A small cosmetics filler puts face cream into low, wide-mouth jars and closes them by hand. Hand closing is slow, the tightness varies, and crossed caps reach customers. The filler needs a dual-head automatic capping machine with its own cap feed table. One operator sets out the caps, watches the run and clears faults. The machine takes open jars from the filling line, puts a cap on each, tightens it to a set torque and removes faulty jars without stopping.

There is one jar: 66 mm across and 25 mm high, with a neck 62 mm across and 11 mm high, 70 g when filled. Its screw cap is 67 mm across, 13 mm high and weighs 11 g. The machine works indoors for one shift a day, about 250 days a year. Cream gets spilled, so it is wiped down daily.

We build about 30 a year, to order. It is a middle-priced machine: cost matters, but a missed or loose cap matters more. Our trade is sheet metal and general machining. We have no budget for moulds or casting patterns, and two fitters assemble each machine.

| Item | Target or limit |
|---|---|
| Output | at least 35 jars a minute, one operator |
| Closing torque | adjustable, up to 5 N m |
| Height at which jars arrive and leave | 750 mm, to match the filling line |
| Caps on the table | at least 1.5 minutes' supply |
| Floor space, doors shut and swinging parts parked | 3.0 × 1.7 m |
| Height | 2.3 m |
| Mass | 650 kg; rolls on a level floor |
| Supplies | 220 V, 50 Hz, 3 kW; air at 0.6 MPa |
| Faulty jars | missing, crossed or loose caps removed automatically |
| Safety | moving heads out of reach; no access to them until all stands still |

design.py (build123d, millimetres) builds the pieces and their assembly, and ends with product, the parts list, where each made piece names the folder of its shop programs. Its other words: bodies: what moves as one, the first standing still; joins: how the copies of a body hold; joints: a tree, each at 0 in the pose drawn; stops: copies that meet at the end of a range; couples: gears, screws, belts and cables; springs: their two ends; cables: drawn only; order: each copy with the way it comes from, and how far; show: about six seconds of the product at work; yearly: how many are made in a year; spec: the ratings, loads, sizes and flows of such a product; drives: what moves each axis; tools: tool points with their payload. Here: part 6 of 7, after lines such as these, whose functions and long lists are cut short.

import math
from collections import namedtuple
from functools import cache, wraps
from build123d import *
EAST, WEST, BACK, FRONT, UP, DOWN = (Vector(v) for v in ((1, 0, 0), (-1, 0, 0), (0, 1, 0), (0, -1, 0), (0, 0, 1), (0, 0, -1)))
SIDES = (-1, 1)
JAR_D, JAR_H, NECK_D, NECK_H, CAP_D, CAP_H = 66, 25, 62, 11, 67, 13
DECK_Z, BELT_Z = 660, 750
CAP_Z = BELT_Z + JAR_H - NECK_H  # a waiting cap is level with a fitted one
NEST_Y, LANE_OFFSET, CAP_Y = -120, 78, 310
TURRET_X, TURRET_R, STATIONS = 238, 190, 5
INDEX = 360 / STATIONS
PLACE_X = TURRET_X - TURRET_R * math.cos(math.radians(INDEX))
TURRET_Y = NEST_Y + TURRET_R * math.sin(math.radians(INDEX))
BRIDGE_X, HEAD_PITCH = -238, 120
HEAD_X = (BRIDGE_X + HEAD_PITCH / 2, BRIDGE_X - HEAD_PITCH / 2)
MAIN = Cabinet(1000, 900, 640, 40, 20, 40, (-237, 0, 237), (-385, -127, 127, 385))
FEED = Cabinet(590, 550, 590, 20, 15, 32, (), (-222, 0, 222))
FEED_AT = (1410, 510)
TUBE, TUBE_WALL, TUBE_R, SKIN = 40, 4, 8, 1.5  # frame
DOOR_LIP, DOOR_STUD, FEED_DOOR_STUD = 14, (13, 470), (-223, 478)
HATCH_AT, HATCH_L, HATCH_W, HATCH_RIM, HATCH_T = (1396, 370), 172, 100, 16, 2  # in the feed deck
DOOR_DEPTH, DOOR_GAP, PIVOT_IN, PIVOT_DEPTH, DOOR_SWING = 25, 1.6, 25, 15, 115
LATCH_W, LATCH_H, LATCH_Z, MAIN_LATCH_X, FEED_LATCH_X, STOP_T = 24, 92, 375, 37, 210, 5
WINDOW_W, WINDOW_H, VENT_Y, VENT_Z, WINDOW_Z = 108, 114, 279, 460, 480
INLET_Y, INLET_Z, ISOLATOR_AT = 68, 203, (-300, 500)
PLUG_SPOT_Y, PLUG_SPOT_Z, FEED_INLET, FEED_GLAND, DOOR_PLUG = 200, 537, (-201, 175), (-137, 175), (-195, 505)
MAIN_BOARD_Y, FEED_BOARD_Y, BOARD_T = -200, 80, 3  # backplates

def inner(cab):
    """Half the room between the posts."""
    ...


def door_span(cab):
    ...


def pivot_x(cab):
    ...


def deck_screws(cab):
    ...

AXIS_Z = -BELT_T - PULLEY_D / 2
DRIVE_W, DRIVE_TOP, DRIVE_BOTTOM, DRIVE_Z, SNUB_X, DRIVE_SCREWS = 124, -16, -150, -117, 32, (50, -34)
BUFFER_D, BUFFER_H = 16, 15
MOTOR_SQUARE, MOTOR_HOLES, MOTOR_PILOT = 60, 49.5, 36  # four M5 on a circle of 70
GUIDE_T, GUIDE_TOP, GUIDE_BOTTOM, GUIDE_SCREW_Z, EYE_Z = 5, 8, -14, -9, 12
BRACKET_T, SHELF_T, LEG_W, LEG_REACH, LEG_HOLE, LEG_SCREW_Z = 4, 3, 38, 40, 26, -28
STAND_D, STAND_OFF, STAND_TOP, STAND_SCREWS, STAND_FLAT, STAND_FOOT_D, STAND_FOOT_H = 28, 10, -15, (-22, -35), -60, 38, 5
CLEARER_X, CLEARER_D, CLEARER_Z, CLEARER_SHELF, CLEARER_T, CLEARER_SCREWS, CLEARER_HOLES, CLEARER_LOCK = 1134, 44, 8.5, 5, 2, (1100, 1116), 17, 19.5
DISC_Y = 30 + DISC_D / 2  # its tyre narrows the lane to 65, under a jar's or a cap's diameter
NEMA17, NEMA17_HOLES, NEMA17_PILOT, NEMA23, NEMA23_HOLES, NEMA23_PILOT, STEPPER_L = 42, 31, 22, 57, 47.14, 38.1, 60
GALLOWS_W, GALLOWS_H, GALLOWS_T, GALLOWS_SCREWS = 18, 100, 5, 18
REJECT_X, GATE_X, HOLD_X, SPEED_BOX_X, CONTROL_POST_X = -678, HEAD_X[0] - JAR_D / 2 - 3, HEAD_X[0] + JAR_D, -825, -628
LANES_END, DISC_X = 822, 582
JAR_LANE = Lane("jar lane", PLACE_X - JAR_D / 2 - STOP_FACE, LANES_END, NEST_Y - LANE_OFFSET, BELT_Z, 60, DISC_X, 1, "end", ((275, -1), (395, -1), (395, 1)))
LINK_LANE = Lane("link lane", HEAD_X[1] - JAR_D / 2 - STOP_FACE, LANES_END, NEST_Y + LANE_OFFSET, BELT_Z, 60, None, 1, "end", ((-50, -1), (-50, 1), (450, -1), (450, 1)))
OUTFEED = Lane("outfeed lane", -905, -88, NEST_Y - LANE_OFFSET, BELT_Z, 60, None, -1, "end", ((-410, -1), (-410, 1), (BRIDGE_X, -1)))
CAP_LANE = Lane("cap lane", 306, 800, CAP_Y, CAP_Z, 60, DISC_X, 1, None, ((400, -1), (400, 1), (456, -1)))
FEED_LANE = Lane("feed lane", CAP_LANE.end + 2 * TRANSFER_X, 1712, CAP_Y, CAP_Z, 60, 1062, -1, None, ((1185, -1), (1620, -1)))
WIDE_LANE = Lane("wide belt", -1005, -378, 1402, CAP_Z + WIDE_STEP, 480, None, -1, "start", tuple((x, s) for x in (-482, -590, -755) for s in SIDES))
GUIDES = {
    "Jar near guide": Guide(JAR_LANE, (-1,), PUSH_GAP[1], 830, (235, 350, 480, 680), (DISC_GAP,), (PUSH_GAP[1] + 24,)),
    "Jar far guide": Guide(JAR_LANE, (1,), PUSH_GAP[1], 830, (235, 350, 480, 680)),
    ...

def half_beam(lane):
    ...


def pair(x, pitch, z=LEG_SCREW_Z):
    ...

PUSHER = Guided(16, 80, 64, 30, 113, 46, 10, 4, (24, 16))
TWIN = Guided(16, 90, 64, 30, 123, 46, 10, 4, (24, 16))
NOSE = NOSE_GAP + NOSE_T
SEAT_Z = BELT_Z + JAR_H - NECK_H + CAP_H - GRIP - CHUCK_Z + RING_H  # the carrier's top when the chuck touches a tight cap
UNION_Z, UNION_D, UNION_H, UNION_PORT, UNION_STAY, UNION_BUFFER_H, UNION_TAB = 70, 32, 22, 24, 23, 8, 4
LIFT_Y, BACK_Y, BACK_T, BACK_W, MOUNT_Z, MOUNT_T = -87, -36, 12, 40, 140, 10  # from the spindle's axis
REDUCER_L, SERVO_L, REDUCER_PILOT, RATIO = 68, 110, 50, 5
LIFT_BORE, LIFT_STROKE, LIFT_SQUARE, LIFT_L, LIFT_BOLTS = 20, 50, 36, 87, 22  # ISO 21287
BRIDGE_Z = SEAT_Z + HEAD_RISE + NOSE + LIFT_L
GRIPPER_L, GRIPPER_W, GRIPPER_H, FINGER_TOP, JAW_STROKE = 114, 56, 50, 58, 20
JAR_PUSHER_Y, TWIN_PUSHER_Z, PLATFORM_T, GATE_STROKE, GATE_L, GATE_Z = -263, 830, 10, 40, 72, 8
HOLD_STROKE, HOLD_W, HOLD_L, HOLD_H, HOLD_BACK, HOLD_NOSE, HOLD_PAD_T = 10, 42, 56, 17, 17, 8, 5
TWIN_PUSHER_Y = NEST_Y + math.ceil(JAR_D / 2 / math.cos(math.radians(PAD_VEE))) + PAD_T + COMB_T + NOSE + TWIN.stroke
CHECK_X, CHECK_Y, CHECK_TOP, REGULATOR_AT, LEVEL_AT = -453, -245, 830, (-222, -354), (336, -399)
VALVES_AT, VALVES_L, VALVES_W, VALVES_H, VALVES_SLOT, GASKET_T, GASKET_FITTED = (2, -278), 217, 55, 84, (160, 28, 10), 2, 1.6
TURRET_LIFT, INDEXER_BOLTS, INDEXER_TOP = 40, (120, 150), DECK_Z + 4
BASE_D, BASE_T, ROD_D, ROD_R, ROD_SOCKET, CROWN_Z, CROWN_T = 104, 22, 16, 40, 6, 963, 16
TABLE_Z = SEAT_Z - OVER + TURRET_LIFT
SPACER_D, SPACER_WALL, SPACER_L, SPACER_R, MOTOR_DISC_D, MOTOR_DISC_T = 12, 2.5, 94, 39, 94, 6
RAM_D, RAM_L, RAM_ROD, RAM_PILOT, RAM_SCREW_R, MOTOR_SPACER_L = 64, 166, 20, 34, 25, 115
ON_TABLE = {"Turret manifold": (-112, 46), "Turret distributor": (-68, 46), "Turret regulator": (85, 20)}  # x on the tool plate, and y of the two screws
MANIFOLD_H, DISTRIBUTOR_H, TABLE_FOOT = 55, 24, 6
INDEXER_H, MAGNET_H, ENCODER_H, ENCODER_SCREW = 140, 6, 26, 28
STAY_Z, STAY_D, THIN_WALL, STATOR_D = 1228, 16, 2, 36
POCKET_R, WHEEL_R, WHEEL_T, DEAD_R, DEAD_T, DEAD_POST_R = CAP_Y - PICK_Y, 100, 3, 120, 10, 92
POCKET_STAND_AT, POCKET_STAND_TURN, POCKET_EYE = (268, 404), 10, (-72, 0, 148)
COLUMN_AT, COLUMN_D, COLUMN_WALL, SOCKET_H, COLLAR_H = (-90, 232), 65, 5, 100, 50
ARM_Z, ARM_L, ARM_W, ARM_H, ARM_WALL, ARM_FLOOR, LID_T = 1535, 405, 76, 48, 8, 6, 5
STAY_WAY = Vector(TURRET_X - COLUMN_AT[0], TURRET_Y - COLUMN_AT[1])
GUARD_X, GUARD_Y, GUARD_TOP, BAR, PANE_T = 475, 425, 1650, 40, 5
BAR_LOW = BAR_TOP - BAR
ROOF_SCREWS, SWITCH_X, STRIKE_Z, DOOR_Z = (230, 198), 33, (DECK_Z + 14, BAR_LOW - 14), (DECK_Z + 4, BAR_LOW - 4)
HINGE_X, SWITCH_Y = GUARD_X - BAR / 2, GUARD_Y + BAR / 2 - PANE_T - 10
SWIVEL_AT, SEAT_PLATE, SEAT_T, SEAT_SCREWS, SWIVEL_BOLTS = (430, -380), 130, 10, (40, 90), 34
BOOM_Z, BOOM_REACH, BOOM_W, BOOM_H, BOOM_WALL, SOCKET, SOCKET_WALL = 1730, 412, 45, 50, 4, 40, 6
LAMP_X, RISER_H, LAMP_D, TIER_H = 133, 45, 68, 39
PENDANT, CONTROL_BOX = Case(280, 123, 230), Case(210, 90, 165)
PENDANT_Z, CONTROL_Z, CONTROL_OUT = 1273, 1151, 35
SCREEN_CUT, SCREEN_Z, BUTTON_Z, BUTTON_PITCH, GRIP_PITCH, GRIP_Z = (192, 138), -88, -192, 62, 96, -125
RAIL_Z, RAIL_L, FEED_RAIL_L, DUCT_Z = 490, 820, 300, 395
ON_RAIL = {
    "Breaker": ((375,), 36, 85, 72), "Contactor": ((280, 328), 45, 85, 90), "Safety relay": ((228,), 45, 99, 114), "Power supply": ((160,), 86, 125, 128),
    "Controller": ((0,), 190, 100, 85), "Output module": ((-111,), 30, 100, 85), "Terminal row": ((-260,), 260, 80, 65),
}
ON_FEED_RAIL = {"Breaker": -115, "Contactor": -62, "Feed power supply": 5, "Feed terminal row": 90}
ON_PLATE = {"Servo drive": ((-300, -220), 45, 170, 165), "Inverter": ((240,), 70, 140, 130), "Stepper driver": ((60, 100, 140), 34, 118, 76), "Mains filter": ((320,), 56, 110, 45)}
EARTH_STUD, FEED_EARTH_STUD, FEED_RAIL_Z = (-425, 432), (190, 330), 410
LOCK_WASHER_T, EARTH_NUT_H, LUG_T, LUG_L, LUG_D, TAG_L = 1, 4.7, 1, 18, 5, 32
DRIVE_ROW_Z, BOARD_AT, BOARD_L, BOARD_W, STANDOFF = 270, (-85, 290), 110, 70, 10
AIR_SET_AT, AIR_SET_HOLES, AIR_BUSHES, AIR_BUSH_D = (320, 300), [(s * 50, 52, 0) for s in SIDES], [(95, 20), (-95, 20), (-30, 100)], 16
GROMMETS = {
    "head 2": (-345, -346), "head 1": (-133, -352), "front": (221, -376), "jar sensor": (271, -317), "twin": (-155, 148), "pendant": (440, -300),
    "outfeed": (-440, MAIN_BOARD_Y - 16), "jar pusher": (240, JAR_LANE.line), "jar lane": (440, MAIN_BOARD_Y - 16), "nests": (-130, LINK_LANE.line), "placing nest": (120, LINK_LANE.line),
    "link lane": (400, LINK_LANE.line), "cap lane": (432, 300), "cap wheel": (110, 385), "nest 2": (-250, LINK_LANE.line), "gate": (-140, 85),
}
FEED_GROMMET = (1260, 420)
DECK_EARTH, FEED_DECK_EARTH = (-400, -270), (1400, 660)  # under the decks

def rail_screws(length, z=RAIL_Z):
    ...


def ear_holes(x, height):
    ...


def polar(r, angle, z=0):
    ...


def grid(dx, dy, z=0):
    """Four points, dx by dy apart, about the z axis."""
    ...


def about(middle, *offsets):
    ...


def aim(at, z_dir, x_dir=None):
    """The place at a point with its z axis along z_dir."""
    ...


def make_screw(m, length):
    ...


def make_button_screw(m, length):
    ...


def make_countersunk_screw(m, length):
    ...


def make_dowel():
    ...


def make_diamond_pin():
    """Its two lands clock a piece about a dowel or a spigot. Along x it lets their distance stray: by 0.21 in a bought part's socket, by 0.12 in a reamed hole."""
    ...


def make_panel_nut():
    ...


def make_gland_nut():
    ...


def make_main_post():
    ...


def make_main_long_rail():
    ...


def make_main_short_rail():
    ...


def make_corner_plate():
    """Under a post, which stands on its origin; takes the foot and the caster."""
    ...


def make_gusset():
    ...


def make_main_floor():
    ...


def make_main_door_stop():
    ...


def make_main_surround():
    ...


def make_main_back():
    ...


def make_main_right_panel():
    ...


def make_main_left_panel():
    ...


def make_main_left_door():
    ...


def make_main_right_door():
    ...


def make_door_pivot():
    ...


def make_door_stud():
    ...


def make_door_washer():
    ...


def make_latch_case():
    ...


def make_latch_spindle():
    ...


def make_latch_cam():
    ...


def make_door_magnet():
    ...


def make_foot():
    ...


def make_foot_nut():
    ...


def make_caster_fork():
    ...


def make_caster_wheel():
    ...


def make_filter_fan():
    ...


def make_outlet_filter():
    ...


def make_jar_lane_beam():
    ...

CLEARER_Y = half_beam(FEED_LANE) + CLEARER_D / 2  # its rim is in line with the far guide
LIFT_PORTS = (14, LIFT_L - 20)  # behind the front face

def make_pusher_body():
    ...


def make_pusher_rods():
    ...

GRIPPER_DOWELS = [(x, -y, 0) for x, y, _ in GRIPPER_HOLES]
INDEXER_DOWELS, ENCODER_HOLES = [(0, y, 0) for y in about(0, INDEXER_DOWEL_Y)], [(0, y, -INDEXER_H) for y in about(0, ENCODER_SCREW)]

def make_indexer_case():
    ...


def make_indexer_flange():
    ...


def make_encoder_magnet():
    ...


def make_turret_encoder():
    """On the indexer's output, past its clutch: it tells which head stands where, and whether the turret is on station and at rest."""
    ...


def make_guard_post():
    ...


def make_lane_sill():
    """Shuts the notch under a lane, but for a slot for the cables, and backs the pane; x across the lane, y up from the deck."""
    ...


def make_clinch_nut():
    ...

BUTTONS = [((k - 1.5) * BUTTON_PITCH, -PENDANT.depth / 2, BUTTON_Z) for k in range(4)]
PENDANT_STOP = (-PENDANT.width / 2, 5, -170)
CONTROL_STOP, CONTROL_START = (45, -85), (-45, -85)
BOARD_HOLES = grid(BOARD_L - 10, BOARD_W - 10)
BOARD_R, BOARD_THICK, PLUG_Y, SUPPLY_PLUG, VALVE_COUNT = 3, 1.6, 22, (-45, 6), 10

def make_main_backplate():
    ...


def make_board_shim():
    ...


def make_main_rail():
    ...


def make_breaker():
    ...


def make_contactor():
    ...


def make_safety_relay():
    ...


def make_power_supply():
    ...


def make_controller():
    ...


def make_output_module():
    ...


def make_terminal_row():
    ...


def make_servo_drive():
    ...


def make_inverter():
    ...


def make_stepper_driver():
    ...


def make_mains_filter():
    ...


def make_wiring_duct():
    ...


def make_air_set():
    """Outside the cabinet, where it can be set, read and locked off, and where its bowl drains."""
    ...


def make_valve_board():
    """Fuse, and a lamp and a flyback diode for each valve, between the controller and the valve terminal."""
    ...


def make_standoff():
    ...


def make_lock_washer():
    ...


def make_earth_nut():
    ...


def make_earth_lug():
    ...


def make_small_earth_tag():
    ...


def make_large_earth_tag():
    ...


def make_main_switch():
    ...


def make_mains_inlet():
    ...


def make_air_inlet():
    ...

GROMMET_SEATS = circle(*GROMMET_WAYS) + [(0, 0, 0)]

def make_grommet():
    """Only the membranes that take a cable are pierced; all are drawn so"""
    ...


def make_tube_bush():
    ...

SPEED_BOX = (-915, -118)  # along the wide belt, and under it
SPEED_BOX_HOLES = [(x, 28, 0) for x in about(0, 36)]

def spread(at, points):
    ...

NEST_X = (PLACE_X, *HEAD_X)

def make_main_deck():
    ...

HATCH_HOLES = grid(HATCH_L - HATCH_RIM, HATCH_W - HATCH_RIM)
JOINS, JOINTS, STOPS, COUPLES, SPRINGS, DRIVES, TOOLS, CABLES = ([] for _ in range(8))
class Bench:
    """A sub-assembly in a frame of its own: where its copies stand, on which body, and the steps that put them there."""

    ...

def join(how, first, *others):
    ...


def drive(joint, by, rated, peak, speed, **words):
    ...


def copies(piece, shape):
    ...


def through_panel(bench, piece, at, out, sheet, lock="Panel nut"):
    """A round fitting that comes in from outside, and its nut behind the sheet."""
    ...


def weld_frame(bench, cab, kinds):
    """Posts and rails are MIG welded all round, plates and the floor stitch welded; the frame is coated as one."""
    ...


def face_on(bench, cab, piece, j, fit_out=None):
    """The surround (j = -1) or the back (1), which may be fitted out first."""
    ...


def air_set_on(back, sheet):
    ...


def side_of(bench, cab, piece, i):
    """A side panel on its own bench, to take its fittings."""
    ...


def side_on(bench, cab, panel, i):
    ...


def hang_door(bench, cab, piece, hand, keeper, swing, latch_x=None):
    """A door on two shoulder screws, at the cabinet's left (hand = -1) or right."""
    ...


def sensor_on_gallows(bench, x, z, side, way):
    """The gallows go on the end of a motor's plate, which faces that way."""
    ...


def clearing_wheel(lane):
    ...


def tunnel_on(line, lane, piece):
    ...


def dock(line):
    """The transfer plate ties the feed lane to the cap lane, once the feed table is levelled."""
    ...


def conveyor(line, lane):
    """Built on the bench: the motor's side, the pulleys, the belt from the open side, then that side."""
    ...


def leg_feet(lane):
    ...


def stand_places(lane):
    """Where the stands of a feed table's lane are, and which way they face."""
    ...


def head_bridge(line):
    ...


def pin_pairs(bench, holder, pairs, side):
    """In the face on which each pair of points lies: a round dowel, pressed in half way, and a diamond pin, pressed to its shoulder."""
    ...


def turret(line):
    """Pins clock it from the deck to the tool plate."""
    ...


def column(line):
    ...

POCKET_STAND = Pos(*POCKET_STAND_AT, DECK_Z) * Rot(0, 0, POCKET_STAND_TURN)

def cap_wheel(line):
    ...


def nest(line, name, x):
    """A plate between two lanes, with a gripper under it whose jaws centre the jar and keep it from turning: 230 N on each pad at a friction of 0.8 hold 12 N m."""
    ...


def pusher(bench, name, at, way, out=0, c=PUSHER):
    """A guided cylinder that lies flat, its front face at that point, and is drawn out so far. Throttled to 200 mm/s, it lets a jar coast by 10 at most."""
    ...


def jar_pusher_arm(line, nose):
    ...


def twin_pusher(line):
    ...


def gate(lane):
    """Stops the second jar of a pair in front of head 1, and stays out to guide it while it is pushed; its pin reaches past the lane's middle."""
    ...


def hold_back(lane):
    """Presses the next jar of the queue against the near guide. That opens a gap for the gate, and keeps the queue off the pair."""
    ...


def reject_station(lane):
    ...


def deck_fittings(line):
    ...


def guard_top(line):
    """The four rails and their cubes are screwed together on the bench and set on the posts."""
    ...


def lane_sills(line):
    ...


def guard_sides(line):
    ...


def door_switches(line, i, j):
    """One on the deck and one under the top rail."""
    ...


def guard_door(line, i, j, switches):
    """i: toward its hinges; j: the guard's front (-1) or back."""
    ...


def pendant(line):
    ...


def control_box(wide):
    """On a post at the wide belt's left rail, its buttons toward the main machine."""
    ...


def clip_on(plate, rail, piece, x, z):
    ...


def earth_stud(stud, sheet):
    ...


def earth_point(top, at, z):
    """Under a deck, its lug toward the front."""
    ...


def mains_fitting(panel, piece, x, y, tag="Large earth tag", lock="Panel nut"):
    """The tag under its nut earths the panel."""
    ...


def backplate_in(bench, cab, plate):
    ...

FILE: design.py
def main_controls(line):
    plate = line.sub("main backplate", aim((0, MAIN_BOARD_Y, 0), FRONT))
    plate.put("Main backplate", aim((0, 0, 0), BACK))
    rail = plate.put("Main rail", Pos(0, RAIL_Z, 0))
    plate.put("Wiring duct", Pos(0, DUCT_Z, 0))
    plate.screws("Button screw M4x8", [(x, z, 1) for x, z in rail_screws(RAIL_L)] + [(x, DUCT_Z, 2) for x in about(0, 350)], DOWN)
    for piece, (spots, *_) in ON_RAIL.items():
        for x in spots:
            clip_on(plate, rail, piece, x, RAIL_Z)
    for piece, (spots, _, height, _) in ON_PLATE.items():
        plate.several(piece, [Pos(x, DRIVE_ROW_Z, 0) for x in spots])
        plate.screws("Button screw M4x8", [(u, z, 3) for x in spots for u, z in ear_holes(x, height)], DOWN)
    plate.several("Standoff", [Pos(*p) for p in spread(BOARD_AT, BOARD_HOLES)], travel=10)
    plate.put("Valve board", Pos(*BOARD_AT, STANDOFF))
    plate.screws("Screw M3x8", [(x, z, STANDOFF + BOARD_THICK) for x, z, _ in spread(BOARD_AT, BOARD_HOLES)], DOWN)
    earth_stud(plate.turned(Pos(*EARTH_STUD)), BOARD_T)
    backplate_in(line, MAIN, plate)


def feed_controls(feed):
    plate = feed.sub("feed backplate", aim((0, FEED_BOARD_Y, 0), FRONT))
    plate.put("Feed backplate", aim((0, 0, 0), BACK))
    rail = plate.put("Feed rail", Pos(0, FEED_RAIL_Z, 0))
    plate.screws("Button screw M4x8", [(x, z, 1) for x, z in rail_screws(FEED_RAIL_L, FEED_RAIL_Z)], DOWN)
    for piece, x in ON_FEED_RAIL.items():
        clip_on(plate, rail, piece, x, FEED_RAIL_Z)
    earth_stud(plate.turned(Pos(*FEED_EARTH_STUD) * Rot(0, 0, 180)), BOARD_T)
    backplate_in(feed, FEED, plate)


def deck_on(bench, cab, group):
    bench.mount(group, UP, 200)
    bench.screws("Countersunk screw M8x30", [(x, y, cab.top + cab.deck) for x, y, _ in deck_screws(cab)], DOWN)


def main_machine(line):
    keeper = weld_frame(line, MAIN, ("Main post", "Main long rail", "Main long rail", "Main short rail", "Main short rail", "Main floor", "Main door stop", 0))
    face_on(line, MAIN, "Main surround", -1)
    line.put("Door magnet", aim((-13, DOOR_DEPTH - MAIN.width / 2, sum(door_span(MAIN)) / 2), FRONT), FRONT, 10)
    hang_door(line, MAIN, "Main left door", -1, keeper, DOOR_SWING)
    hang_door(line, MAIN, "Main right door", 1, keeper, DOOR_SWING, MAIN_LATCH_X)
    main_controls(line)
    top = line.sub("main deck")
    plate = top.put("Main deck", Pos(0, 0, DECK_Z))
    pin_pairs(top, plate, [[(x + u, NEST_Y + v, DECK_Z) for u, v, _ in GRIPPER_DOWELS] for x in NEST_X], UP)
    under = top.turned(Pos(TURRET_X, TURRET_Y, MAIN.top))
    pin_pairs(under, plate, [INDEXER_DOWELS], DOWN)
    indexer = under.unit({"Indexer case": None, "Indexer flange": "turret"}, side=DOWN)
    under.screws("Screw M10x40", grid(*INDEXER_BOLTS, MAIN.deck), DOWN)
    under.put("Encoder magnet", Pos(0, 0, -INDEXER_H), DOWN, 10, "turret")
    under.put("Turret encoder", side=DOWN, travel=10)
    under.screws("Screw M4x12", [(x, y, z - 4) for x, y, z in ENCODER_HOLES], UP)
    top.several("Guard post", [Pos(*p) for p in grid(2 * GUARD_X, 2 * GUARD_Y, DECK_Z)])
    top.screws("Countersunk screw M8x40", grid(2 * GUARD_X, 2 * GUARD_Y, MAIN.top), UP)
    join("press", plate, *top.several("Grommet", [Pos(*at, DECK_Z) for at in GROMMETS.values()], travel=20))
    earth_point(top, DECK_EARTH, MAIN.top)
    deck_on(line, MAIN, top)
    line.joint("turret", "hinge", (TURRET_X, TURRET_Y, DECK_Z), UP)
    drive("turret", indexer, 40, 90, 250, brake=True)
    face_on(line, MAIN, "Main back", 1, air_set_on)
    panel, sheet = side_of(line, MAIN, "Main right panel", 1)
    join("snap", sheet, *(panel.put(piece, Pos(s * VENT_Y, VENT_Z, SKIN)) for s, piece in zip(SIDES, ("Filter fan", "Outlet filter"))))
    mains_fitting(panel, "Mains inlet", -INLET_Y, INLET_Z, "Small earth tag", "Gland nut")
    through_panel(panel, "Air inlet", (INLET_Y, INLET_Z, SKIN), UP, SKIN, "Gland nut")
    side_on(line, MAIN, panel, 1)
    panel, _ = side_of(line, MAIN, "Main left panel", -1)
    mains_fitting(panel, "Main switch", -ISOLATOR_AT[0], ISOLATOR_AT[1])
    side_on(line, MAIN, panel, -1)

    nose = pusher(line, "jar pusher", (PLACE_X, JAR_PUSHER_Y, DECK_Z + PUSHER.height / 2), FRONT, PUSHER.stroke)
    lane_sills(line)
    for lane in (JAR_LANE, LINK_LANE, OUTFEED, CAP_LANE):
        bench = conveyor(line, lane)
        if lane is LINK_LANE:
            gate(bench)
            hold_back(bench)
        if lane is OUTFEED:
            sensor_on_gallows(bench, OUTFEED.start - MOTOR_SQUARE / 2 - 3, AXIS_Z, -1, -1)
            reject_station(bench)
        line.mount(bench, UP, 200)
        line.screws("Screw M8x20", [(x, y, DECK_Z + BRACKET_T) for x, y in leg_feet(lane)], DOWN)
    jar_pusher_arm(line, nose)
    nests = [nest(line, name, x) for name, x in zip(("placing nest", "nest 1", "nest 2"), NEST_X)]
    for plate, x in zip(nests, NEST_X):
        jar = line.put("Jar", Pos(x, NEST_Y, BELT_Z))
        join("rests", jar, plate)
        if x in HEAD_X:
            join("rests", line.put("Cap", Pos(x, NEST_Y, CAP_Z)), jar)
    work_on_lanes(line, True)
    tunnel_on(line, JAR_LANE, "Jar tunnel")
    tunnel_on(line, CAP_LANE, "Cap tunnel")
    twin_pusher(line)
    head_bridge(line)
    deck_fittings(line)
    cap_wheel(line)
    turret(line)
    column(line)
    guard_top(line)
    switches = {(i, j): door_switches(line, i, j) for i in SIDES for j in SIDES}
    guard_sides(line)
    tunnel_on(line, OUTFEED, "Outfeed tunnel")
    for (i, j), two in switches.items():
        guard_door(line, i, j, two)
    pendant(line)


def feed_table(line):
    table = line.sub("feed table")
    feed = table.sub("feed cabinet", Pos(*FEED_AT, 0) * Rot(0, 0, 90))
    feed.steps = table.steps
    keeper = weld_frame(feed, FEED, ("Feed post", "Feed long rail", "Feed long top rail", "Feed short rail", "Feed short top rail", "Feed floor", "Feed door stop", inner(FEED)[0] - 12))
    face_on(feed, FEED, "Feed surround", -1)
    hang_door(feed, FEED, "Feed door", -1, keeper, DOOR_SWING, FEED_LATCH_X)
    feed_controls(feed)
    face_on(feed, FEED, "Feed back", 1)
    panel, sheet = side_of(feed, FEED, "Feed louvre panel", -1)
    join("glue", panel.put("Feed window", Pos(0, WINDOW_Z, -3), DOWN), sheet)
    for s in SIDES:
        through_panel(panel, "Blanking plug", (s * PLUG_SPOT_Y, PLUG_SPOT_Z, SKIN), UP, SKIN)
    mains_fitting(panel, "Feed inlet", -FEED_INLET[0], FEED_INLET[1])
    through_panel(panel, "Gland", (-FEED_GLAND[0], FEED_GLAND[1], SKIN), UP, SKIN, "Gland nut")
    side_on(feed, FEED, panel, -1)
    side_on(feed, FEED, side_of(feed, FEED, "Feed plain panel", 1)[0], 1)
    top, z = table.sub("feed deck"), FEED.top + FEED.deck
    plate = top.put("Feed deck", Pos(*FEED_AT, z) * Rot(0, 0, 90))
    for lane, foot, screw in ((FEED_LANE, "Stand foot", "Countersunk screw M8x35"), (WIDE_LANE, "Wide stand foot", "Countersunk screw M8x45")):
        stands = stand_places(lane)
        top.several(foot, [Pos(*at, z) for at, _ in stands])
        top.several("Stand", [aim((*at, lane.top), UP, way.cross(UP)) for at, way in stands])
        top.screws(screw, [(*at, FEED.top) for at, _ in stands], UP)
    top.put("Feed hatch", Pos(*HATCH_AT, z))
    top.screws("Button screw M4x8", [(x, y, z + HATCH_T) for x, y, _ in spread(HATCH_AT, HATCH_HOLES)], DOWN)
    join("press", top.put("Grommet", Pos(*FEED_GROMMET, z), travel=20), plate)
    earth_point(top, FEED_DECK_EARTH, FEED.top)
    deck_on(feed, FEED, top)
    for lane in (WIDE_LANE, FEED_LANE):
        bench = conveyor(table, lane)
        if lane is FEED_LANE:
            sensor_on_gallows(bench, lane.under + DRIVE_W / 2, DRIVE_SCREWS[1], -1, 1)
            clearing_wheel(bench)
        table.mount(bench, UP, 200)
        for at, way in stand_places(lane):
            table.screws("Screw M5x25", [Vector(*at, lane.top + z) + way * (STAND_D / 2 - 7) for z in STAND_SCREWS], -way)
        if lane is WIDE_LANE:
            bench.steps = table.steps
            hanger = bench.sub("speed box", aim((SPEED_BOX_X, half_beam(lane) + SHELF_T, 0), FRONT))
            hanger.put("Speed box hanger")
            far = SPEED_BOX[0] - SPEED_BOX_X
            hanger.put("Speed box", aim((far, SPEED_BOX[1], SHELF_T), DOWN, WEST))
            hanger.screws("Button screw M4x10", [(far + x, SPEED_BOX[1] + y, 0) for x, y, _ in SPEED_BOX_HOLES], UP)
            bench.mount(hanger, BACK, 100)
            bench.screws("Button screw M5x12", [(x, half_beam(lane) + SHELF_T, z) for x, z in pair(SPEED_BOX_X, 24)], FRONT)
            control_box(bench)
    line.mount(table, EAST, 200)
    dock(line)


def work_on_lanes(line, inside):
    """Jars and caps that wait in their queues, inside the guard or outside it."""
    for piece, lane, sway, spots in (
        ("Jar", JAR_LANE, (-1.8, 1.8), [PLACE_X + (k + 1) * (JAR_D + 0.5) for k in range(6)]),
        ("Jar", LINK_LANE, (-1.8, 1.8), (HOLD_X, HOLD_X + JAR_D + 1)),
        ("Cap", CAP_LANE, (-0.7, -1.4, -1.4), [PLACE_X + POCKET_R + (k + 1) * (CAP_D + 0.5) for k in range(8)]),
    ):
        places = [Pos(x, lane.line + sway[k % len(sway)], lane.top) for k, x in enumerate(spots) if (x < MAIN.length / 2 + CAP_D / 2) == inside]
        for copy in line.several(piece, places, UP, 8) if places else ():  # they ride in on the belts
            join("rests", copy, f"{lane.name.capitalize()} belt-1")


line = Bench("capping machine")
main_machine(line)
feed_table(line)
work_on_lanes(line, False)


# ---- Cables and air tubes
# Each cable is one line with all its cores, and has no ties or clips
MAINS, POWER, SIGNAL, EARTH, AIR = (6, "black rubber"), (5, "#3a3a3c plastic"), (4, "#77777a plastic"), (3, "#9ac21c plastic"), (4, "#3c8fdc plastic")
WIRE, REED, SERVO_LEAD, ENCODER_LEAD = (4, "#202022 plastic"), (3, "#77777a plastic"), (6, "#e07818 plastic"), (5, "#2c8c4c plastic")
LOOM_Z, FEED_LOOM_Z, RUN_Z, FEED_RUN_Z, WIRE_DEPTH = 585, 545, DECK_Z + 20, 625, 28
WIRE_Y, FEED_WIRE_X = MAIN_BOARD_Y - WIRE_DEPTH, FEED_AT[0] - FEED_BOARD_Y + WIRE_DEPTH
LUG_OUT = LOCK_WASHER_T + EARTH_NUT_H + LUG_D / 2
TERMINALS = ((x, WIRE_Y + y, RAIL_Z + ON_RAIL["Terminal row"][2] / 2) for x in range(-380, -135, 10) for y in about(0, 8))
FEED_TERMINALS = ((FEED_WIRE_X + x, FEED_AT[1] + y, FEED_RAIL_Z + 25) for y in range(58, 130, 10) for x in about(0, 8))
VALVE_PORTS = ((VALVES_AT[0] + x, VALVES_AT[1] + y, DECK_Z + GASKET_FITTED) for x in range(-72, 73, 12) for y in about(0, 6))
SEATS = {name: iter(GROMMET_SEATS) for name in (*GROMMETS, "feed")}  # side by side in a grommet


def lead(kind, *points, body="frame"):
    """A cable through corners, each bent to over three diameters; a body's name among them holds for those that follow."""
    d, finish = kind
    corners = []
    for p in points:
        if isinstance(p, str):
            body = p
        else:
            corners.append((body, Vector(p)))
    ways = [(b - a).normalized() for (_, a), (_, b) in zip(corners, corners[1:])]
    through = [(*corners[0], ways[0])]
    for (on, p), a, b in zip(corners[1:], ways, ways[1:]):
        cut = 3.3 * d * math.tan(math.radians(a.get_angle(b)) / 2)
        through += [(on, p - a * cut, a), (on, p + b * cut, b)] if cut > 0.1 else [(on, p, a)]
    through.append((*corners[-1], ways[-1]))
    CABLES.append({"d": d, "finish": finish, "through": [[on, [round(v, 2) for v in p], [round(v, 4) for v in way]] for on, p, way in through]})


def under_deck(x, y, end):
    """From under a hole in the deck, round the indexer, to a terminal or a valve's port."""
    detour = [(min(x, 390), -90, LOOM_Z)] if x > 100 and y > -55 else []
    return [(x, y, LOOM_Z), *detour, (*end[:2], LOOM_Z), end]


def to_cabinet(kind, grommet, *points, end=None):
    x, y, _ = Vector(GROMMETS[grommet]) + next(SEATS[grommet])
    lead(kind, *points, (x, y, Vector(points[-1]).Z), *under_deck(x, y, end or next(VALVE_PORTS if kind is AIR else TERMINALS)))


def to_feed_cabinet(kind, *points):
    (x, y, _), end = Vector(FEED_GROMMET) + next(SEATS["feed"]), next(FEED_TERMINALS)
    lead(kind, *points, (x, y, FEED_RUN_Z), (x, y, FEED_LOOM_Z), (*end[:2], FEED_LOOM_Z), end)


def past_sill(i, lane, y):
    """Straight in through the slot of a lane's sill."""
    return [(i * x, lane.line + y, RUN_Z) for x in (MAIN.length / 2 + 14, GUARD_X - 8)]

def cabinet_wiring():
    """Each wire goes through the duct, from slot to slot."""
    low = {name: RAIL_Z - size[2] / 2 for name, size in ON_RAIL.items()} | {name: DRIVE_ROW_Z + size[2] / 2 for name, size in ON_PLATE.items()}
    wires = (
        ("Breaker", 380, "Mains filter", 340), ("Mains filter", 300, "Power supply", 180), ("Power supply", 140, "Terminal row", -140),
        ("Mains filter", 300, "Contactor", 340), ("Terminal row", -220, "Contactor", 340), ("Contactor", 340, "Contactor", 300),  # the two in series
        ("Contactor", 260, "Inverter", 220), ("Contactor", 260, "Servo drive", -220), ("Contactor", 300, "Servo drive", -300), ("Contactor", 260, "Terminal row", -300),
        ("Terminal row", -260, "Safety relay", 220), ("Safety relay", 220, "Contactor", 260), ("Safety relay", 220, "Contactor", 340),  # coils and mirror contacts
        ("Safety relay", 220, "Servo drive", -220), ("Safety relay", 220, "Servo drive", -300), ("Safety relay", 220, "Inverter", 260),  # safe torque off
        ("Terminal row", -180, "Controller", -60), ("Controller", -20, "Output module", -100), ("Output module", -100, "Terminal row", -180),
        ("Controller", -60, "Servo drive", -220), ("Controller", -20, "Servo drive", -300), ("Controller", 20, "Inverter", 260),
        ("Controller", 20, "Stepper driver", 60), ("Controller", 60, "Stepper driver", 100), ("Controller", 60, "Stepper driver", 140),
        ("Terminal row", -140, "Stepper driver", 60), ("Terminal row", -180, "Stepper driver", 100), ("Terminal row", -260, "Stepper driver", 140),
    )
    for k, (a, xa, b, xb) in enumerate(wires):
        y, z = WIRE_Y + 5 * (k % 4) - 8, DUCT_Z + 2 * (k % 3) - 2
        lead(WIRE, (xa, y, low[a]), (xa, y, z), (xb, y, z), (xb, y, low[b]))
    gap, breaker = MAIN.length / 2 - TUBE / 2, (ON_RAIL["Breaker"][0][0], WIRE_Y, RAIL_Z + ON_RAIL["Breaker"][2] / 2)
    switch = Vector(50 - MAIN.length / 2, *ISOLATOR_AT)
    lead(MAINS, (MAIN.length / 2 - 14, -INLET_Y, INLET_Z), (gap - 32, -INLET_Y, INLET_Z), (gap, -130, 175), (gap, -390, 175), (-400, -390, 175), (-400, switch.Y - 5, 260), switch + (50, -5, 0), switch + (0, -5, 0))
    lead(MAINS, switch + (0, 5, 0), switch + (30, 5, 0), (switch.X + 30, -310, 560), (breaker[0], -310, 560), (*breaker[:2], 560), breaker)
    tag = Vector(MAIN.length / 2 - SKIN - LUG_T, -INLET_Y, INLET_Z + TAG_L - 6)
    lead(EARTH, tag, tag + WEST * 40, (gap, -130, 190), (gap, -380, 190), (-380, -380, 190), (-380, -300, 432), (-322, WIRE_Y, 432), (-322, WIRE_Y, low["Terminal row"]))
    tag = Vector(-tag.X, switch.Y, switch.Z + TAG_L - 6)
    lead(EARTH, tag, tag + EAST * 25, tag + (55, 45, 0), (-410, -290, 432), (-329, WIRE_Y - 8, 432), (-329, WIRE_Y - 8, low["Terminal row"]))
    lug = Vector(EARTH_STUD[0] + LUG_L, MAIN_BOARD_Y - LUG_OUT, EARTH_STUD[1])
    lead(EARTH, (-335, WIRE_Y, low["Terminal row"]), (-335, WIRE_Y, lug.Z), lug + EAST * 20, lug)
    lug, end = Vector(*DECK_EARTH, MAIN.top - LOCK_WASHER_T - LUG_D / 2) + FRONT * LUG_L, next(TERMINALS)
    lead(EARTH, lug, lug + FRONT * 20, (lug.X, lug.Y - 20, LOOM_Z), (*end[:2], LOOM_Z), end)
    for s, door_ in zip(SIDES, ("main left door", "main right door")):  # straps, with slack at the pivots
        lug, end = Vector(s * (pivot_x(MAIN) + PIVOT_IN - SKIN - LOCK_WASHER_T - LUG_D / 2), DOOR_STUD[0] - MAIN.width / 2, DOOR_STUD[1] + LUG_L), next(TERMINALS)
        lead(EARTH, door_, lug, lug + UP * 30, lug + (-s * 45, 5, 30), "frame", lug + (-s * 70, 40, -50), (s * 380, -350, LOOM_Z), (*end[:2], LOOM_Z), end)
    board_y, (bx, bz) = MAIN_BOARD_Y - STANDOFF - BOARD_THICK, BOARD_AT
    lead(POWER, (-20, WIRE_Y, low["Controller"]), (-20, WIRE_Y, 360), (bx, WIRE_Y - 16, 350), (bx, WIRE_Y - 16, bz + PLUG_Y), (bx, board_y, bz + PLUG_Y))
    x, z = bx + SUPPLY_PLUG[0], bz + SUPPLY_PLUG[1]
    lead(WIRE, (-140, WIRE_Y + 6, low["Terminal row"]), (-140, WIRE_Y + 6, 360), (x, WIRE_Y - 14, 340), (x, WIRE_Y - 14, z), (x, board_y, z))
    port = next(VALVE_PORTS)
    lead(POWER, (bx, board_y, bz - PLUG_Y), (bx, -316, bz - PLUG_Y), (bx, -316, LOOM_Z), (*port[:2], LOOM_Z), port)
    end = next(TERMINALS)
    lead(SIGNAL, (MAIN.length / 2 - 45, 50 - VENT_Y, VENT_Z), (425, 50 - VENT_Y, VENT_Z), (425, -260, LOOM_Z), (*end[:2], LOOM_Z), end)  # fan
    ax, ay, (into, out, signal) = AIR_SET_AT[0], MAIN.width / 2 + 28, (p[:2] for p in spread(AIR_SET_AT, AIR_BUSHES))
    (x, z), port = into, next(VALVE_PORTS)
    lead((8, AIR[1]), (MAIN.length / 2 - 24, INLET_Y, INLET_Z), (x, INLET_Y, INLET_Z), (x, 300, z), (x, ay, z), (ax + 65, ay, z))
    x, z = out
    lead((8, AIR[1]), (ax - 65, ay, z), (x, ay, z), (x, 300, z), (110, -165, z), (110, -165, LOOM_Z + 10), (*port[:2], LOOM_Z + 10), port)
    (x, z), end = signal, next(TERMINALS)
    lead(SIGNAL, (x, ay, AIR_SET_AT[1] + 40), (x, ay, z), (x, 300, z), (100, -150, z), (100, -150, LOOM_Z), (*end[:2], LOOM_Z), end)  # dump valve and pressure switch
    x, y = TURRET_X + 77, TURRET_Y + 250
    lead(MAINS, (x, y, 548), (x + 45, y, 548), (x + 45, -120, LOOM_Z), (x + 45, -300, LOOM_Z), (260, -300, 420), (260, -300, low["Inverter"]))
    end = next(TERMINALS)
    lead(SIGNAL, (TURRET_X, TURRET_Y - 95, LOOM_Z), (TURRET_X, -90, LOOM_Z), (*end[:2], LOOM_Z), end)  # dwell switch
    z, end = MAIN.top - INDEXER_H - ENCODER_H / 2, next(TERMINALS)
    lead(SIGNAL, (TURRET_X - 22, TURRET_Y, z), (120, TURRET_Y, z), (120, TURRET_Y, LOOM_Z), (*end[:2], LOOM_Z), end)  # encoder


def lane_wiring():
    y, top = OUTFEED.line, BELT_Z + AXIS_Z
    to_cabinet(POWER, "outfeed", (OUTFEED.start + 28, y - 135, top), (OUTFEED.start + 50, y - 135, top), (OUTFEED.start + 50, y - 100, RUN_Z), (OUTFEED.start + 50, y, RUN_Z), *past_sill(-1, OUTFEED, 16))
    x = OUTFEED.start - MOTOR_SQUARE / 2 - 3 - GALLOWS_T - 6
    to_cabinet(SIGNAL, "outfeed", (x, y - 16.5, top + 85), (x, y - 50, top + 85), (x, y - 50, RUN_Z), (x + 60, y, RUN_Z), *past_sill(-1, OUTFEED, 8))
    front, x = y - half_beam(OUTFEED) - 10 - NOSE, REJECT_X + 52
    for k, (kind, u, v) in enumerate(((AIR, 4.5, 10), (AIR, 4.5, PUSHER.length - 9), (REED, PUSHER.width / 2, 55))):
        z = BELT_Z + PUSHER.height + (5 if kind is AIR else -8)
        to_cabinet(kind, "outfeed", (REJECT_X + u, front - v, z), (x, front - v, z), (x, front - v, RUN_Z), (x, y - 8 * k, RUN_Z), *past_sill(-1, OUTFEED, -8 * k))
    to_cabinet(SIGNAL, "head 2", (CHECK_X, y, CHECK_TOP + 18), (CHECK_X, y, CHECK_TOP + 34), (CHECK_X, CHECK_Y - 50, CHECK_TOP + 34), (CHECK_X, CHECK_Y - 50, RUN_Z - 6))
    y = LINK_LANE.line + 135
    to_cabinet(POWER, "twin", (LINK_LANE.start + 28, y, top), (LINK_LANE.start + 50, y, top), (LINK_LANE.start + 50, y + 30, RUN_Z), (-330, 175, RUN_Z), (-200, 175, RUN_Z))
    eye = half_beam(JAR_LANE) + 33
    x, y = GUIDES["Link far guide"].eyes[0], LINK_LANE.line + eye
    to_cabinet(SIGNAL, "twin", (x, y, BELT_Z + EYE_Z), (x, y + 18, BELT_Z + EYE_Z), (x, y + 18, RUN_Z))
    x, y = GUIDES["Jar near guide"].eyes[0], JAR_LANE.line - eye
    to_cabinet(SIGNAL, "jar sensor", (x, y, BELT_Z + EYE_Z), (x, y - 18, BELT_Z + EYE_Z), (x, y - 18, RUN_Z))
    y = JAR_LANE.line + 135
    to_cabinet(POWER, "link lane", (DISC_X, y, BELT_Z + DRIVE_Z + 28), (DISC_X, y, RUN_Z), *past_sill(1, LINK_LANE, -12))
    x, y, z, wall = DISC_X - NEMA17 / 2, CAP_Y + eye, CAP_Z + EYE_Z, MAIN.length / 2 + 10
    to_cabinet(POWER, "jar lane", (x, JAR_LANE.line - DISC_Y, RUN_Z), (wall, JAR_LANE.line - DISC_Y, RUN_Z), (wall, JAR_LANE.line, RUN_Z))
    to_cabinet(POWER, "cap lane", (x, CAP_Y + DISC_Y, RUN_Z + 12), (wall, CAP_Y + DISC_Y, RUN_Z + 12), (wall, CAP_Y, RUN_Z))
    to_cabinet(POWER, "cap lane", (DISC_X - 28, CAP_Y + 135, 660), (wall, CAP_Y + 135, RUN_Z), (wall, CAP_Y + 10, RUN_Z))
    near, far = GUIDES["Cap far guide"].eyes
    to_cabinet(SIGNAL, "cap lane", (near, y, z), (near, y + 18, z), (near, y + 18, RUN_Z), (near + 30, CAP_Y - 10, RUN_Z))
    to_cabinet(SIGNAL, "cap lane", (far, y, z), (far, y + 18, z), (far, y + 18, RUN_Z), (far - 60, CAP_Y - 52, RUN_Z), (wall, CAP_Y - 52, RUN_Z), (wall, CAP_Y - 10, RUN_Z))
    x = PLACE_X - NEMA23 / 2
    to_cabinet(POWER, "cap wheel", (x, CAP_Y + 15, 705), (x - 30, CAP_Y + 15, 705))
    top = (POCKET_STAND * Pos(*POCKET_EYE)).position + UP * 25
    to_cabinet(SIGNAL, "cap wheel", top, top + UP * 16, top + (-115, 12, 16), (top.X - 115, top.Y + 12, RUN_Z + 30))
    for j, low, high in zip(SIDES, ("front", "cap wheel"), ("pendant", "cap lane")):
        y, x = j * (SWITCH_Y - 46), GUARD_X - 36
        for grommet, z, way in ((low, DECK_Z + 8, [(SWITCH_X + 45, y - j * 16, RUN_Z - 6)]), (high, BAR_LOW - 8, [(x, y + j * 14, BAR_LOW - 8), (x, y + j * 14, RUN_Z)])):
            lead(SIGNAL, (-SWITCH_X, y, z), (-SWITCH_X, y - j * 16, z), (SWITCH_X - 8, y - j * 16, z), (SWITCH_X - 8, y, z))
            to_cabinet(SIGNAL, grommet, (SWITCH_X + 8, y, z), (SWITCH_X + 8, y - j * 16, z), *way)


def station_wiring():
    for x in NEST_X:
        for kind, u in ((AIR, -12), (AIR, 12), (REED, 0)):
            to_cabinet(kind, "placing nest" if x == PLACE_X else "nests" if x == HEAD_X[0] or kind is REED else "nest 2", (x + u, NEST_Y + GRIPPER_W / 2, RUN_Z), (x + u, LINK_LANE.line + u, RUN_Z))
    for kind, u, v, z in ((AIR, 4.5, 10, 19), (AIR, 4.5, PUSHER.length - 9, 19), (REED, PUSHER.width / 2, 55, 8)):
        up = DECK_Z + PUSHER.height / 2 + z
        aside = 55 if kind is AIR else u + 6
        to_cabinet(kind, "jar pusher", (PLACE_X + u, JAR_PUSHER_Y + v, up), (PLACE_X + aside, JAR_PUSHER_Y + v, up))
        v += (TWIN.length - PUSHER.length) * (v > 100)
        x, y = BRIDGE_X + 52, TWIN_PUSHER_Y + v + 14 * (v > 100)
        to_cabinet(kind, "twin", (BRIDGE_X + u, TWIN_PUSHER_Y + v, TWIN_PUSHER_Z + z), (x, TWIN_PUSHER_Y + v, TWIN_PUSHER_Z + z), (x, y, RUN_Z))
    y, z = LINK_LANE.line + half_beam(LINK_LANE) + 7 + GATE_L, BELT_Z + GATE_Z
    for kind, u, v in ((AIR, 0, 8), (AIR, 8, 0), (REED, -8, 0)):
        to_cabinet(kind, "gate", (GATE_X + u, y + v, z), (GATE_X + u, y + 24, z), (GATE_X + u + 25, y + 24, RUN_Z + 40))
    y, z = LINK_LANE.line + half_beam(LINK_LANE) + HOLD_BACK + HOLD_L, BELT_Z + HOLD_H / 2
    for kind, u in ((AIR, -9), (AIR, 9), (REED, 0)):
        to_cabinet(kind, "gate", (HOLD_X + u, y, z), (HOLD_X + u, y + 50, z), (HOLD_X + u, y + 50, RUN_Z + 10))
    for k, (x, s) in enumerate(zip(HEAD_X, (1, -1))):
        grommet, lift, slot = f"head {k + 1}", f"head {k + 1} lift", BRIDGE_X + s * 28
        gx = GROMMETS[grommet][0]
        for kind, y, z in (*((AIR, 8, port) for port in LIFT_PORTS), (REED, 0, 40)):
            face, z = NEST_Y + LIFT_Y - LIFT_SQUARE / 2 - y, BRIDGE_Z - LIFT_L + z
            to_cabinet(kind, grommet, (x, face, z), (x, -272, z), (x + s * 14, -272, z - 30), (x + s * 14, -272, RUN_Z + 60), (gx - s * 10, -300, RUN_Z + 20))
        plug = SEAT_Z + MOUNT_Z + MOUNT_T + REDUCER_L + 98
        for kind, y, u in ((SERVO_LEAD, -228, -4), (ENCODER_LEAD, -206, 4)):
            end = (ON_PLATE["Servo drive"][0][1 - k] + 3 * u, -338, DRIVE_ROW_Z + ON_PLATE["Servo drive"][2] / 2)
            loop = [lift, (x + u, NEST_Y - 39, plug - 20), (x + u, NEST_Y - 70, plug - 20), "frame", (slot, y - 30, BRIDGE_Z + 90), (slot, y, BRIDGE_Z + 40)]
            to_cabinet(kind, grommet, *loop, (slot, y, 930), (slot, -262, 860), (x + s * 22, -262, 800), (x + s * 22, -262, RUN_Z + 40), end=end)
        port, side = Vector(x - UNION_PORT, NEST_Y, SEAT_Z + UNION_Z), (BACK, WEST)[k]
        outlet = Vector(*REGULATOR_AT, DECK_Z + 100) + side * 22
        lead(AIR, lift, port, port + WEST * 19, port + (-19, -20, -90), "frame", port + (-19, -150, -70), outlet + side * (25, 60)[k], outlet)
    x, y = REGULATOR_AT
    to_cabinet(AIR, "head 1", (x + 42, y, DECK_Z + 60), (x + 55, y, DECK_Z + 60))


def turret_wiring():
    """Cable and air go up the column, through the stay and the slip ring, and down to the distributor and the valve island on the tool plate."""
    way, (cx, cy) = STAY_WAY.normalized(), COLUMN_AT
    centre, ring_z, top = Vector(TURRET_X, TURRET_Y), CROWN_Z + CROWN_T + RAM_L + 5, TABLE_Z + MANIFOLD_H
    spot = lambda r, angle, z: centre + polar(r, angle, z)
    on = lambda piece, x, y, z: centre + (ON_TABLE[piece][0] + x, y, TABLE_Z + z)
    socket = lambda y: on("Turret distributor", 0, y, DISTRIBUTOR_H)
    valve = lambda x, y: on("Turret manifold", x, y, MANIFOLD_H)
    above = lambda p, z: (p.X, p.Y, z)
    for kind, side, end in ((MAINS, -2.5, socket(5)), (AIR, 3.2, valve(-20, -4))):
        shift = way.cross(UP) * side
        x, y, _ = Vector(cx, cy) + shift
        lead(kind, centre + shift + UP * STAY_Z - way * 10, (x, y, STAY_Z), *under_deck(x, y, next(VALVE_PORTS if kind is AIR else TERMINALS)))
        turn = 180 + 3 * side
        lead(kind, spot(19, turn, ring_z), spot(48, turn, ring_z), spot(48, turn, ring_z - 70), spot(185, turn, 1085), "turret lift", spot(185, turn, top + 75), above(end, top + 45), end, body="turret")
    for kind, turn, r, z, end in ((AIR, 170, 32, 17, valve(8, 17)), (AIR, 190, 33, RAM_L - 18, valve(18, 17)), (REED, 200, 28, 80, valve(-15, 32))):
        z += CROWN_Z + CROWN_T
        lead(kind, spot(r, turn, z), spot(135, turn, z + 15), "turret lift", spot(140, turn, top + 36), above(end, top + 25), end, body="turret")
    lead(SIGNAL, socket(35), above(socket(35), top + 18), above(valve(10, 35), top + 18), valve(10, 35), body="turret lift")
    for hand in SIDES:  # to the regulator, and back to the chucks' pressure zone
        start, end = valve(20, hand * 25 - 10), on("Turret regulator", 0, hand * 13, 25)
        lead(AIR, start, above(start, top + 16), *(spot(85, hand * a, top + 16) for a in (126, 90, 54)), end + BACK * hand * 25, end, body="turret lift")
    motor_z, union_z = TABLE_Z + MOTOR_SPACER_L + MOTOR_DISC_T + 30, TABLE_Z + UNION_Z
    for k, y in enumerate((-5, 15, 25, -25, -15)):
        angle = (k * INDEX + 180) % 360 - 180
        round_ = lambda r, z: [spot(r, math.copysign(a, y), z) for a in range(108, round(abs(angle)) - 1, -36)]
        lead(SIGNAL, socket(y), above(socket(y), top - 8), *round_(64, top - 8), spot(110, angle, motor_z), spot(TURRET_R - NEMA17 / 2, angle, motor_z), body="turret lift")
        start = valve(-8, 6.5 - 10.5 * (2, 1, 0, 4, 3)[k])
        lead(AIR, start, above(start, top + 30), *round_(105, top + 30), spot(132, angle, union_z), spot(TURRET_R - UNION_PORT, angle, union_z), body="turret lift")
    lead(POWER, (cx + ARM_L, cy, ARM_Z), (cx + ARM_L, cy, ARM_Z + 27), (cx, cy + 7, ARM_Z + 27), *under_deck(cx, cy + 7, next(TERMINALS)))  # camera


def pendant_wiring():
    (sx, sy), x = SWIVEL_AT, SWIVEL_AT[0] + BOOM_REACH
    back = sy - PENDANT.depth / 2
    stop, reset = (Vector(x, sy, PENDANT_Z) + at + deep for at, deep in ((PENDANT_STOP, EAST * 42), (BUTTONS[-1], BACK * 30)))
    for kind, v, points in (
        (POWER, -6, [(x, back + 32, PENDANT_Z + SCREEN_Z), (x, sy + 25, PENDANT_Z + SCREEN_Z), (x, sy - 6, PENDANT_Z - 20), (x, sy - 6, BOOM_Z - 30), (x - 30, sy - 6, BOOM_Z)]),
        (SIGNAL, 6, [stop, stop + (50, 0, 0), (x, sy + 6, PENDANT_Z - 30), (x, sy + 6, BOOM_Z - 30), (x - 30, sy + 6, BOOM_Z)]),
        (SIGNAL, 10, [reset, reset + BACK * 40, (x + 8, sy + 10, PENDANT_Z - 60), (x + 8, sy + 10, BOOM_Z - 40), (x - 30, sy + 10, BOOM_Z)]),
        (SIGNAL, 0, [(sx + LAMP_X, sy, BOOM_Z + BOOM_H / 2 + RISER_H + 20), (sx + LAMP_X, sy, BOOM_Z)]),
    ):
        to_cabinet(kind, "pendant", "pendant", *points, (sx, sy + v, BOOM_Z), "frame", (sx, sy + v, BAR_LOW - 20), (447, v - 392, BAR_LOW - 90), (447, v - 392, RUN_Z))
    for u, _, z in BUTTONS[:-1]:
        lead(SIGNAL, (x + u, back + 30, PENDANT_Z + z), (x + u, back + 55, PENDANT_Z + z), (x + u / 2, back + 55, PENDANT_Z - 140), (x + u / 2, back + 32, PENDANT_Z - 140), body="pendant")


def feed_wiring():
    x, y = FEED_WIRE_X, {name: FEED_AT[1] + u for name, u in ON_FEED_RAIL.items()}
    inlet = Vector(FEED_AT[0] - FEED_INLET[0], FEED_AT[1] - FEED.length / 2 + 26, FEED_INLET[1])
    lead(MAINS, inlet, inlet + BACK * 50, (x, y["Breaker"] - 8, 220), (x, y["Breaker"] - 8, FEED_RAIL_Z - 42.5))
    lead(WIRE, (x, y["Breaker"], FEED_RAIL_Z + 42.5), (x, y["Breaker"], 495), (x, y["Feed power supply"], 495), (x, y["Feed power supply"], FEED_RAIL_Z + 62.5))
    for a, za, b, zb in (("Feed power supply", 62.5, "Contactor", 42.5), ("Contactor", 42.5, "Feed terminal row", 25)):
        lead(WIRE, (x, y[a] - 8, FEED_RAIL_Z - za), (x, y[a] - 8, 385 - za - zb / 2), (x, y[b] + 8, 385 - za - zb / 2), (x, y[b] + 8, FEED_RAIL_Z - zb))
    tag, u = Vector(inlet.X, FEED_AT[1] - FEED.length / 2 + SKIN + LUG_T, inlet.Z + TAG_L - 6), y["Feed terminal row"] + 20
    lead(EARTH, tag, tag + BACK * 60, (x, u, 280), (x, u, FEED_RAIL_Z - 25))
    lug = Vector(x - WIRE_DEPTH + LUG_OUT, FEED_AT[1] + FEED_EARTH_STUD[0] - LUG_L, FEED_EARTH_STUD[1])
    lead(EARTH, (x, y["Feed terminal row"] + 30, FEED_RAIL_Z - 25), (x, y["Feed terminal row"] + 30, lug.Z), lug + FRONT * 20, lug)
    lug, end = Vector(*FEED_DECK_EARTH, FEED.top - LOCK_WASHER_T - LUG_D / 2) + FRONT * LUG_L, next(FEED_TERMINALS)
    lead(EARTH, lug, lug + FRONT * 20, (lug.X, lug.Y - 20, FEED_LOOM_Z), (*end[:2], FEED_LOOM_Z), end)
    x, y, z = FEED_LANE.under, CAP_Y - 135, CAP_Z + DRIVE_Z
    to_feed_cabinet(POWER, (x + 28, y, z), (x + 95, y, z), (x + 95, CAP_Y, FEED_RUN_Z))
    u, z = x + DRIVE_W / 2 - 6, CAP_Z + DRIVE_SCREWS[1] + 85
    to_feed_cabinet(SIGNAL, (u, CAP_Y - 16.5, z), (u, CAP_Y - 56, z), (u, CAP_Y - 56, FEED_RUN_Z), (u + 46, CAP_Y, FEED_RUN_Z))
    u, v = CLEARER_X, CAP_Y + CLEARER_Y
    to_feed_cabinet(SIGNAL, (u, v, CAP_Z + CLEARER_SHELF - CLEARER_T - 55), (u, v, FEED_RUN_Z))
    lug, end = Vector(FEED_AT[0] + FEED.width / 2 - SKIN - LUG_OUT, FEED_AT[1] + FEED_DOOR_STUD[0], FEED_DOOR_STUD[1] + LUG_L), next(FEED_TERMINALS)
    lead(EARTH, "feed door", lug, lug + UP * 25, lug + (-8, 35, 25), "frame", lug + (-50, 60, -50), (lug.X - 90, lug.Y + 60, FEED_LOOM_Z), (*end[:2], FEED_LOOM_Z), end)
    left, right, box = WIDE_LANE.line - half_beam(WIDE_LANE), WIDE_LANE.line + half_beam(WIDE_LANE), Vector(0, -SPEED_BOX[0], WIDE_LANE.top + SPEED_BOX[1])
    lead(POWER, (left - 41 - BUFFER_H, -WIDE_LANE.start - 27, box.Z), box + (left - 41 - BUFFER_H, 0, 0), box + (right - 70, 0, 0))
    to_feed_cabinet(POWER, box + (right - 40, -50, 0), box + (right - 40, -100, 0), (right - 70, 700, FEED_RUN_Z))
    x, y = left - CONTROL_OUT, -CONTROL_POST_X
    for v, points in (
        (0, [(x, y, CONTROL_Z + 20)]),
        *((5 * s, [(x - CONTROL_BOX.depth / 2 + deep, y - u, CONTROL_Z + z), (x + 25, y - u, CONTROL_Z + z), (x, y + 5 * s, CONTROL_Z - 135)]) for s, deep, (u, z) in ((-1, 40, CONTROL_STOP), (1, 28, CONTROL_START))),
    ):
        to_feed_cabinet(SIGNAL, *points, (x, y + v, FEED_RUN_Z), (x + 70, y + v, FEED_RUN_Z))
    x, y, _ = Vector(GROMMETS["cap lane"]) + next(SEATS["cap lane"])
    wall, side = MAIN.length / 2 + 10, CAP_Y - 58
    along = [(x, y, RUN_Z), (wall, CAP_Y - 16, RUN_Z), (wall, side, RUN_Z), (900, side, RUN_Z), (950, CAP_Y + 55, RUN_Z), (1150, CAP_Y + 55, RUN_Z), (1200, CAP_Y + 70, FEED_RUN_Z)]
    to_feed_cabinet(POWER, *under_deck(x, y, next(TERMINALS))[::-1], *along)  # link between the two machines


cabinet_wiring()
lane_wiring()
station_wiring()
turret_wiring()
pendant_wiring()
feed_wiring()


if __name__ == "__main__":
    assembly = Compound(children=[
        *copies("Corner plate", make_corner_plate()),  # Corner plate
        *copies("Main post", make_main_post()),  # Main post
        *copies("Main long rail", make_main_long_rail()),  # Main long rail
        *copies("Main short rail", make_main_short_rail()),  # Main short rail
        *copies("Main floor", make_main_floor()),  # Main floor
        *copies("Gusset", make_gusset()),  # Gusset
        *copies("Main door stop", make_main_door_stop()),  # Main door stop
        *copies("Caster fork", make_caster_fork()),  # Caster fork
        *copies("Caster wheel", make_caster_wheel()),  # Caster wheel
        *copies("Foot", make_foot()),  # Foot
        *copies("Foot nut", make_foot_nut()),  # Foot nut
        *copies("Main surround", make_main_surround()),  # Main surround
        *copies("Button screw M5x10", make_button_screw(5, 10)),  # Button screw M5x10
        *copies("Door magnet", make_door_magnet()),  # Door magnet
        *copies("Main left door", make_main_left_door()),  # Main left door
        *copies("Door stud", make_door_stud()),  # Door stud
        *copies("Lock washer", make_lock_washer()),  # Lock washer
        *copies("Earth lug", make_earth_lug()),  # Earth lug
        *copies("Earth nut", make_earth_nut()),  # Earth nut
        *copies("Door washer", make_door_washer()),  # Door washer
        *copies("Door pivot", make_door_pivot()),  # Door pivot
        *copies("Main right door", make_main_right_door()),  # Main right door
        *copies("Latch case", make_latch_case()),  # Latch case
        *copies("Latch spindle", make_latch_spindle()),  # Latch spindle
        *copies("Latch cam", make_latch_cam()),  # Latch cam
        *copies("Main backplate", make_main_backplate()),  # Main backplate
        *copies("Main rail", make_main_rail()),  # Main rail
        *copies("Wiring duct", make_wiring_duct()),  # Wiring duct
        *copies("Button screw M4x8", make_button_screw(4, 8)),  # Button screw M4x8
        *copies("Breaker", make_breaker()),  # Breaker
        *copies("Contactor", make_contactor()),  # Contactor
        *copies("Safety relay", make_safety_relay()),  # Safety relay
        *copies("Power supply", make_power_supply()),  # Power supply
        *copies("Controller", make_controller()),  # Controller
        *copies("Output module", make_output_module()),  # Output module
        *copies("Terminal row", make_terminal_row()),  # Terminal row
        *copies("Servo drive", make_servo_drive()),  # Servo drive
        *copies("Inverter", make_inverter()),  # Inverter
        *copies("Stepper driver", make_stepper_driver()),  # Stepper driver
        *copies("Mains filter", make_mains_filter()),  # Mains filter
        *copies("Standoff", make_standoff()),  # Standoff
        *copies("Valve board", make_valve_board()),  # Valve board
        *copies("Screw M3x8", make_screw(3, 8)),  # Screw M3x8
        *copies("Button screw M5x16", make_button_screw(5, 16)),  # Button screw M5x16
        *copies("Board shim", make_board_shim()),  # Board shim
        *copies("Main deck", make_main_deck()),  # Main deck
        *copies("Dowel", make_dowel()),  # Dowel
        *copies("Diamond pin", make_diamond_pin()),  # Diamond pin
        *copies("Indexer case", make_indexer_case()),  # Indexer case
        *copies("Indexer flange", make_indexer_flange()),  # Indexer flange
        *copies("Screw M10x40", make_screw(10, 40)),  # Screw M10x40
        *copies("Encoder magnet", make_encoder_magnet()),  # Encoder magnet
        *copies("Turret encoder", make_turret_encoder()),  # Turret encoder
        *copies("Screw M4x12", make_screw(4, 12)),  # Screw M4x12
        *copies("Guard post", make_guard_post()),  # Guard post
        *copies("Countersunk screw M8x40", make_countersunk_screw(8, 40)),  # Countersunk screw M8x40
        *copies("Grommet", make_grommet()),  # Grommet
        *copies("Screw M5x10", make_screw(5, 10)),  # Screw M5x10
        *copies("Countersunk screw M8x30", make_countersunk_screw(8, 30)),  # Countersunk screw M8x30
        *copies("Main back", make_main_back()),  # Main back
        *copies("Clinch nut", make_clinch_nut()),  # Clinch nut
        *copies("Tube bush", make_tube_bush()),  # Tube bush
        *copies("Air set", make_air_set()),  # Air set
        *copies("Main right panel", make_main_right_panel()),  # Main right panel
        *copies("Filter fan", make_filter_fan()),  # Filter fan
        *copies("Outlet filter", make_outlet_filter()),  # Outlet filter
        *copies("Mains inlet", make_mains_inlet()),  # Mains inlet
        *copies("Small earth tag", make_small_earth_tag()),  # Small earth tag
        *copies("Gland nut", make_gland_nut()),  # Gland nut
        *copies("Air inlet", make_air_inlet()),  # Air inlet
        *copies("Main left panel", make_main_left_panel()),  # Main left panel
        *copies("Main switch", make_main_switch()),  # Main switch
        *copies("Large earth tag", make_large_earth_tag()),  # Large earth tag
        *copies("Panel nut", make_panel_nut()),  # Panel nut
        *copies("Pusher body", make_pusher_body()),  # Pusher body
        *copies("Pusher rods", make_pusher_rods()),  # Pusher rods
        *copies("Screw M4x40", make_screw(4, 40)),  # Screw M4x40
        *copies("Lane sill", make_lane_sill()),  # Lane sill
        *copies("Screw M5x50", make_screw(5, 50)),  # Screw M5x50
        *copies("Jar lane beam", make_jar_lane_beam()),  # Jar lane beam
